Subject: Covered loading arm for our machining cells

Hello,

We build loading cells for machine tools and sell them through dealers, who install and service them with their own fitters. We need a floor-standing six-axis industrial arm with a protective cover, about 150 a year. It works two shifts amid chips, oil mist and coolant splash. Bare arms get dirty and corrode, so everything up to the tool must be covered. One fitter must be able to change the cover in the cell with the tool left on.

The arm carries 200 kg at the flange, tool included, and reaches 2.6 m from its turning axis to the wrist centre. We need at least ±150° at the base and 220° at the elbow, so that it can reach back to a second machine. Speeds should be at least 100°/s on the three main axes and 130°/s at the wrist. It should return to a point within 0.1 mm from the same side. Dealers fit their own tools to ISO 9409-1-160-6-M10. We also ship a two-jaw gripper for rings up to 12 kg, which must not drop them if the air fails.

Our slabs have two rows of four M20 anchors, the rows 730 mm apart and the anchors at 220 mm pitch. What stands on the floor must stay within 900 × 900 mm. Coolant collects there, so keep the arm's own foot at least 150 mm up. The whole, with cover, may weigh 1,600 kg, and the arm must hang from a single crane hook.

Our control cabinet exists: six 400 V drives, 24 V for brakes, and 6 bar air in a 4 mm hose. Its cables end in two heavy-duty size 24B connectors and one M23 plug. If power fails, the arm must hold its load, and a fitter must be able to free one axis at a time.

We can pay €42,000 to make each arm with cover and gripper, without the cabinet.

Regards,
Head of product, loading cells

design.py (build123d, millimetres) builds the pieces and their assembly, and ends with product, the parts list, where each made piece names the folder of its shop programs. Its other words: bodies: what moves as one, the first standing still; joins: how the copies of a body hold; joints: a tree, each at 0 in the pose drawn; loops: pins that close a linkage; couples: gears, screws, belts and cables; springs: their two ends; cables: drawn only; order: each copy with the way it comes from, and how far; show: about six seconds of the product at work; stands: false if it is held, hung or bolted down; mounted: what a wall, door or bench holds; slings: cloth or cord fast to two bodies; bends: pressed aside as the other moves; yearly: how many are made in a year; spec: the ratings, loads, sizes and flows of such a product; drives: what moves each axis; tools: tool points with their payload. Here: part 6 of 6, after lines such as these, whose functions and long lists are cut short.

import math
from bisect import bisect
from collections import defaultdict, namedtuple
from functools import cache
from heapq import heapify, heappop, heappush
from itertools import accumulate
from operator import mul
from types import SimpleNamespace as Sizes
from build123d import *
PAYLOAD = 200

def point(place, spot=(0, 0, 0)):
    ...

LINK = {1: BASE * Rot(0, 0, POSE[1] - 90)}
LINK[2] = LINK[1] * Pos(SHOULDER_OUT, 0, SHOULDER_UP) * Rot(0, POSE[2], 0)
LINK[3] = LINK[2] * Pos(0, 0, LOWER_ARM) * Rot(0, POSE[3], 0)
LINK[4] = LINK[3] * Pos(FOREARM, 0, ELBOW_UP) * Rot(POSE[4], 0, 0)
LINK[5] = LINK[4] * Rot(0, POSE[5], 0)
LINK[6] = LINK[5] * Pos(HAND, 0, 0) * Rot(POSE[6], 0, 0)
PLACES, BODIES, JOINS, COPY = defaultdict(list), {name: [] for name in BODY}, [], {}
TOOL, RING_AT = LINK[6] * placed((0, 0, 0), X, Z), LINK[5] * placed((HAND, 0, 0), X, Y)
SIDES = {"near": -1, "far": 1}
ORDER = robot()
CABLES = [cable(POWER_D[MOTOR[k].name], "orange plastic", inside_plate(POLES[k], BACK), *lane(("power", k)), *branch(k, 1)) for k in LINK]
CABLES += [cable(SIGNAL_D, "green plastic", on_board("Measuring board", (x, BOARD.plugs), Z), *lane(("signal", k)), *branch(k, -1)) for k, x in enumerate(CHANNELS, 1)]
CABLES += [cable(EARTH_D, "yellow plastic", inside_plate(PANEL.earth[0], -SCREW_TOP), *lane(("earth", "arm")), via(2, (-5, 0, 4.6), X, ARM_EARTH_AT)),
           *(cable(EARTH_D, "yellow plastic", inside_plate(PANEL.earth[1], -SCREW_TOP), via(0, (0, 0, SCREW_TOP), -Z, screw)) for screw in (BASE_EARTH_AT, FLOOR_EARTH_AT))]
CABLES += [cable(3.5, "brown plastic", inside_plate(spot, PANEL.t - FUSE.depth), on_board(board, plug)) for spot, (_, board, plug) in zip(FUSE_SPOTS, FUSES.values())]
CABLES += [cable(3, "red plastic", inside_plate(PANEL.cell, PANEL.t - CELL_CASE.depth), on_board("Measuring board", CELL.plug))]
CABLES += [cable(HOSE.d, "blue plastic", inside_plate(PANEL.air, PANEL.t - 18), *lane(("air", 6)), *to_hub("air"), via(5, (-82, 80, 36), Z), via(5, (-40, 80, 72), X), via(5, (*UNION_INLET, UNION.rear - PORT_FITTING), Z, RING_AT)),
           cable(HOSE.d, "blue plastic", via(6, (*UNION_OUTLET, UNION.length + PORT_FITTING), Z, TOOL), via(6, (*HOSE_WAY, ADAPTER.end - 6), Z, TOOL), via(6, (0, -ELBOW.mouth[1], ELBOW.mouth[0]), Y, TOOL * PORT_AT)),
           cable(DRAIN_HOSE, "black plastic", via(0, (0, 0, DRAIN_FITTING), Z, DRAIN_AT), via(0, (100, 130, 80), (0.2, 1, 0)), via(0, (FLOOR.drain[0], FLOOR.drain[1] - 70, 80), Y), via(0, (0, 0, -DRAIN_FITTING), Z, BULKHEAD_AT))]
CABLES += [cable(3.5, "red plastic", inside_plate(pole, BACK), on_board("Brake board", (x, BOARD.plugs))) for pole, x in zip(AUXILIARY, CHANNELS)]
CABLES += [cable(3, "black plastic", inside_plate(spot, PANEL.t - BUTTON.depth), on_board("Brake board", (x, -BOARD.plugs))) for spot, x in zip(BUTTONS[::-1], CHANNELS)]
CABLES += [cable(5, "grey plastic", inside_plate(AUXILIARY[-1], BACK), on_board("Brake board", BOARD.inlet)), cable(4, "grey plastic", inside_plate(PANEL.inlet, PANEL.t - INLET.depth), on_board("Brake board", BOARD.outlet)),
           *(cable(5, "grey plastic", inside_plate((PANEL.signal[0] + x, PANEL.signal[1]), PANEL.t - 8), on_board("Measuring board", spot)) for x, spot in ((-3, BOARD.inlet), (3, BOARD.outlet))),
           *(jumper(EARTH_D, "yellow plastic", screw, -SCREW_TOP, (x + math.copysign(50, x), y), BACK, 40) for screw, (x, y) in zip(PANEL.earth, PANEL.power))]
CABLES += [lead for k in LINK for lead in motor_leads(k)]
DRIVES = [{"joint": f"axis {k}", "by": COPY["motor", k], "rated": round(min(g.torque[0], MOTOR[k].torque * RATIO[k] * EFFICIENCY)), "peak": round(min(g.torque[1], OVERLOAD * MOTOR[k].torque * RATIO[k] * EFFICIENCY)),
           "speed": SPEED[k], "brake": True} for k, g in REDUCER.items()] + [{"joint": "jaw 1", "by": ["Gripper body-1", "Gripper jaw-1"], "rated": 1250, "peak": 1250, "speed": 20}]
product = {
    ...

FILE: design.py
    "bends": [[f"{name} {side}-1", other] for name, *others in (("Wrist bag", "Wrist housing-1"), ("Arm sleeve", "Small motor cap-1", COPY["power", 4], COPY["signal", 4])) for side in SIDES for other in others]
             + [["Arm sleeve zip-1", "Small motor cap-1"], ["Wrist bag zip-1", "Wrist housing-1"]],
    "drives": DRIVES,
    # The flange bears 200 kg, tool included. This gripper takes workpieces of 12 kg: 2 x 1,250 N x 0.15 of friction hold three times their weight.
    # While it is closed, the controller slows combined moves until this grip is twice the pull.
    "tools": [{"on": "Tool flange-1", "at": point(TOOL), "payload_kg": PAYLOAD}],
    # Supply rails, all from the controller's cabinet through the sockets of the connector plate:
    #   400 V three-phase, one drive a motor. Axes 1 to 3: 19 A rated and 49 A peak; main power socket and M40 plugs of 70 A, 4 x 4 mm2. Axes 4 to 6: 7 A and 18 A; power socket, M17 plugs of 20 A, 4 x 1.5 mm2.
    #   Earth: each power socket to an earth screw on the connector plate; from these, 6 mm2 cores to the earth screws of base, floor plate and lower arm. The fourth core of each power cable goes to its motor's socket and stator, and so to that link.
    #   24 V 4.5 A for the brakes: power socket, 6.3 A fuse, two diodes in series for each axis on the brake board, a pair in each power cable, brake. A 33 V suppressor across each coil lets it close in 50 ms.
    #   24 V 3 A for the release buttons, which the stop doesn't cut: from the cabinet's key switch by the power socket, or from a battery by the M12 socket; fuse, button, that one brake.
    #   24 V 0.2 A for the measuring board: signal socket, 0.5 A fuse, 5 V module. Each signal cable ends in an M12 plug, and carries 5 V, the cell's 3.6 V, the encoder's line to its drive, and the thermistor.
    #   Air at 6 bar from the cabinet's 3/2 valve: fitting, hose, rotary feed on axis 6, hose, the gripper's port. Without air the gripper holds.
    #   The cabinet's two-channel stop circuit opens the brakes' rail on its 24 V side and takes the torque off the six drives, so that all brakes close.
    "cables": CABLES,
    "order": ORDER,
    "show": [{"move": {"axis 1": 60, "axis 2": 8, "axis 3": -6, "jaw 1": 12}, "seconds": 1.2}, {"move": {"axis 1": 110, "axis 2": 14, "axis 3": 4, "axis 5": -18, "axis 6": 90}, "seconds": 1.2},
             {"move": {"jaw 1": -4}, "seconds": 0.4}, {"move": {"axis 1": -65, "axis 2": 2, "axis 3": -8, "axis 4": 45, "axis 5": -10, "axis 6": -90}, "seconds": 2},
             {"move": {"jaw 1": 12}, "seconds": 0.4}, {"move": {**{f"axis {k}": 0 for k in LINK}, "jaw 1": 0}, "seconds": 1.2}],
    "stands": False,
    "mounted": [COPY["rail", x] for x in (-1, 1)],
    "spec": {"grams": 1_380_000},
}
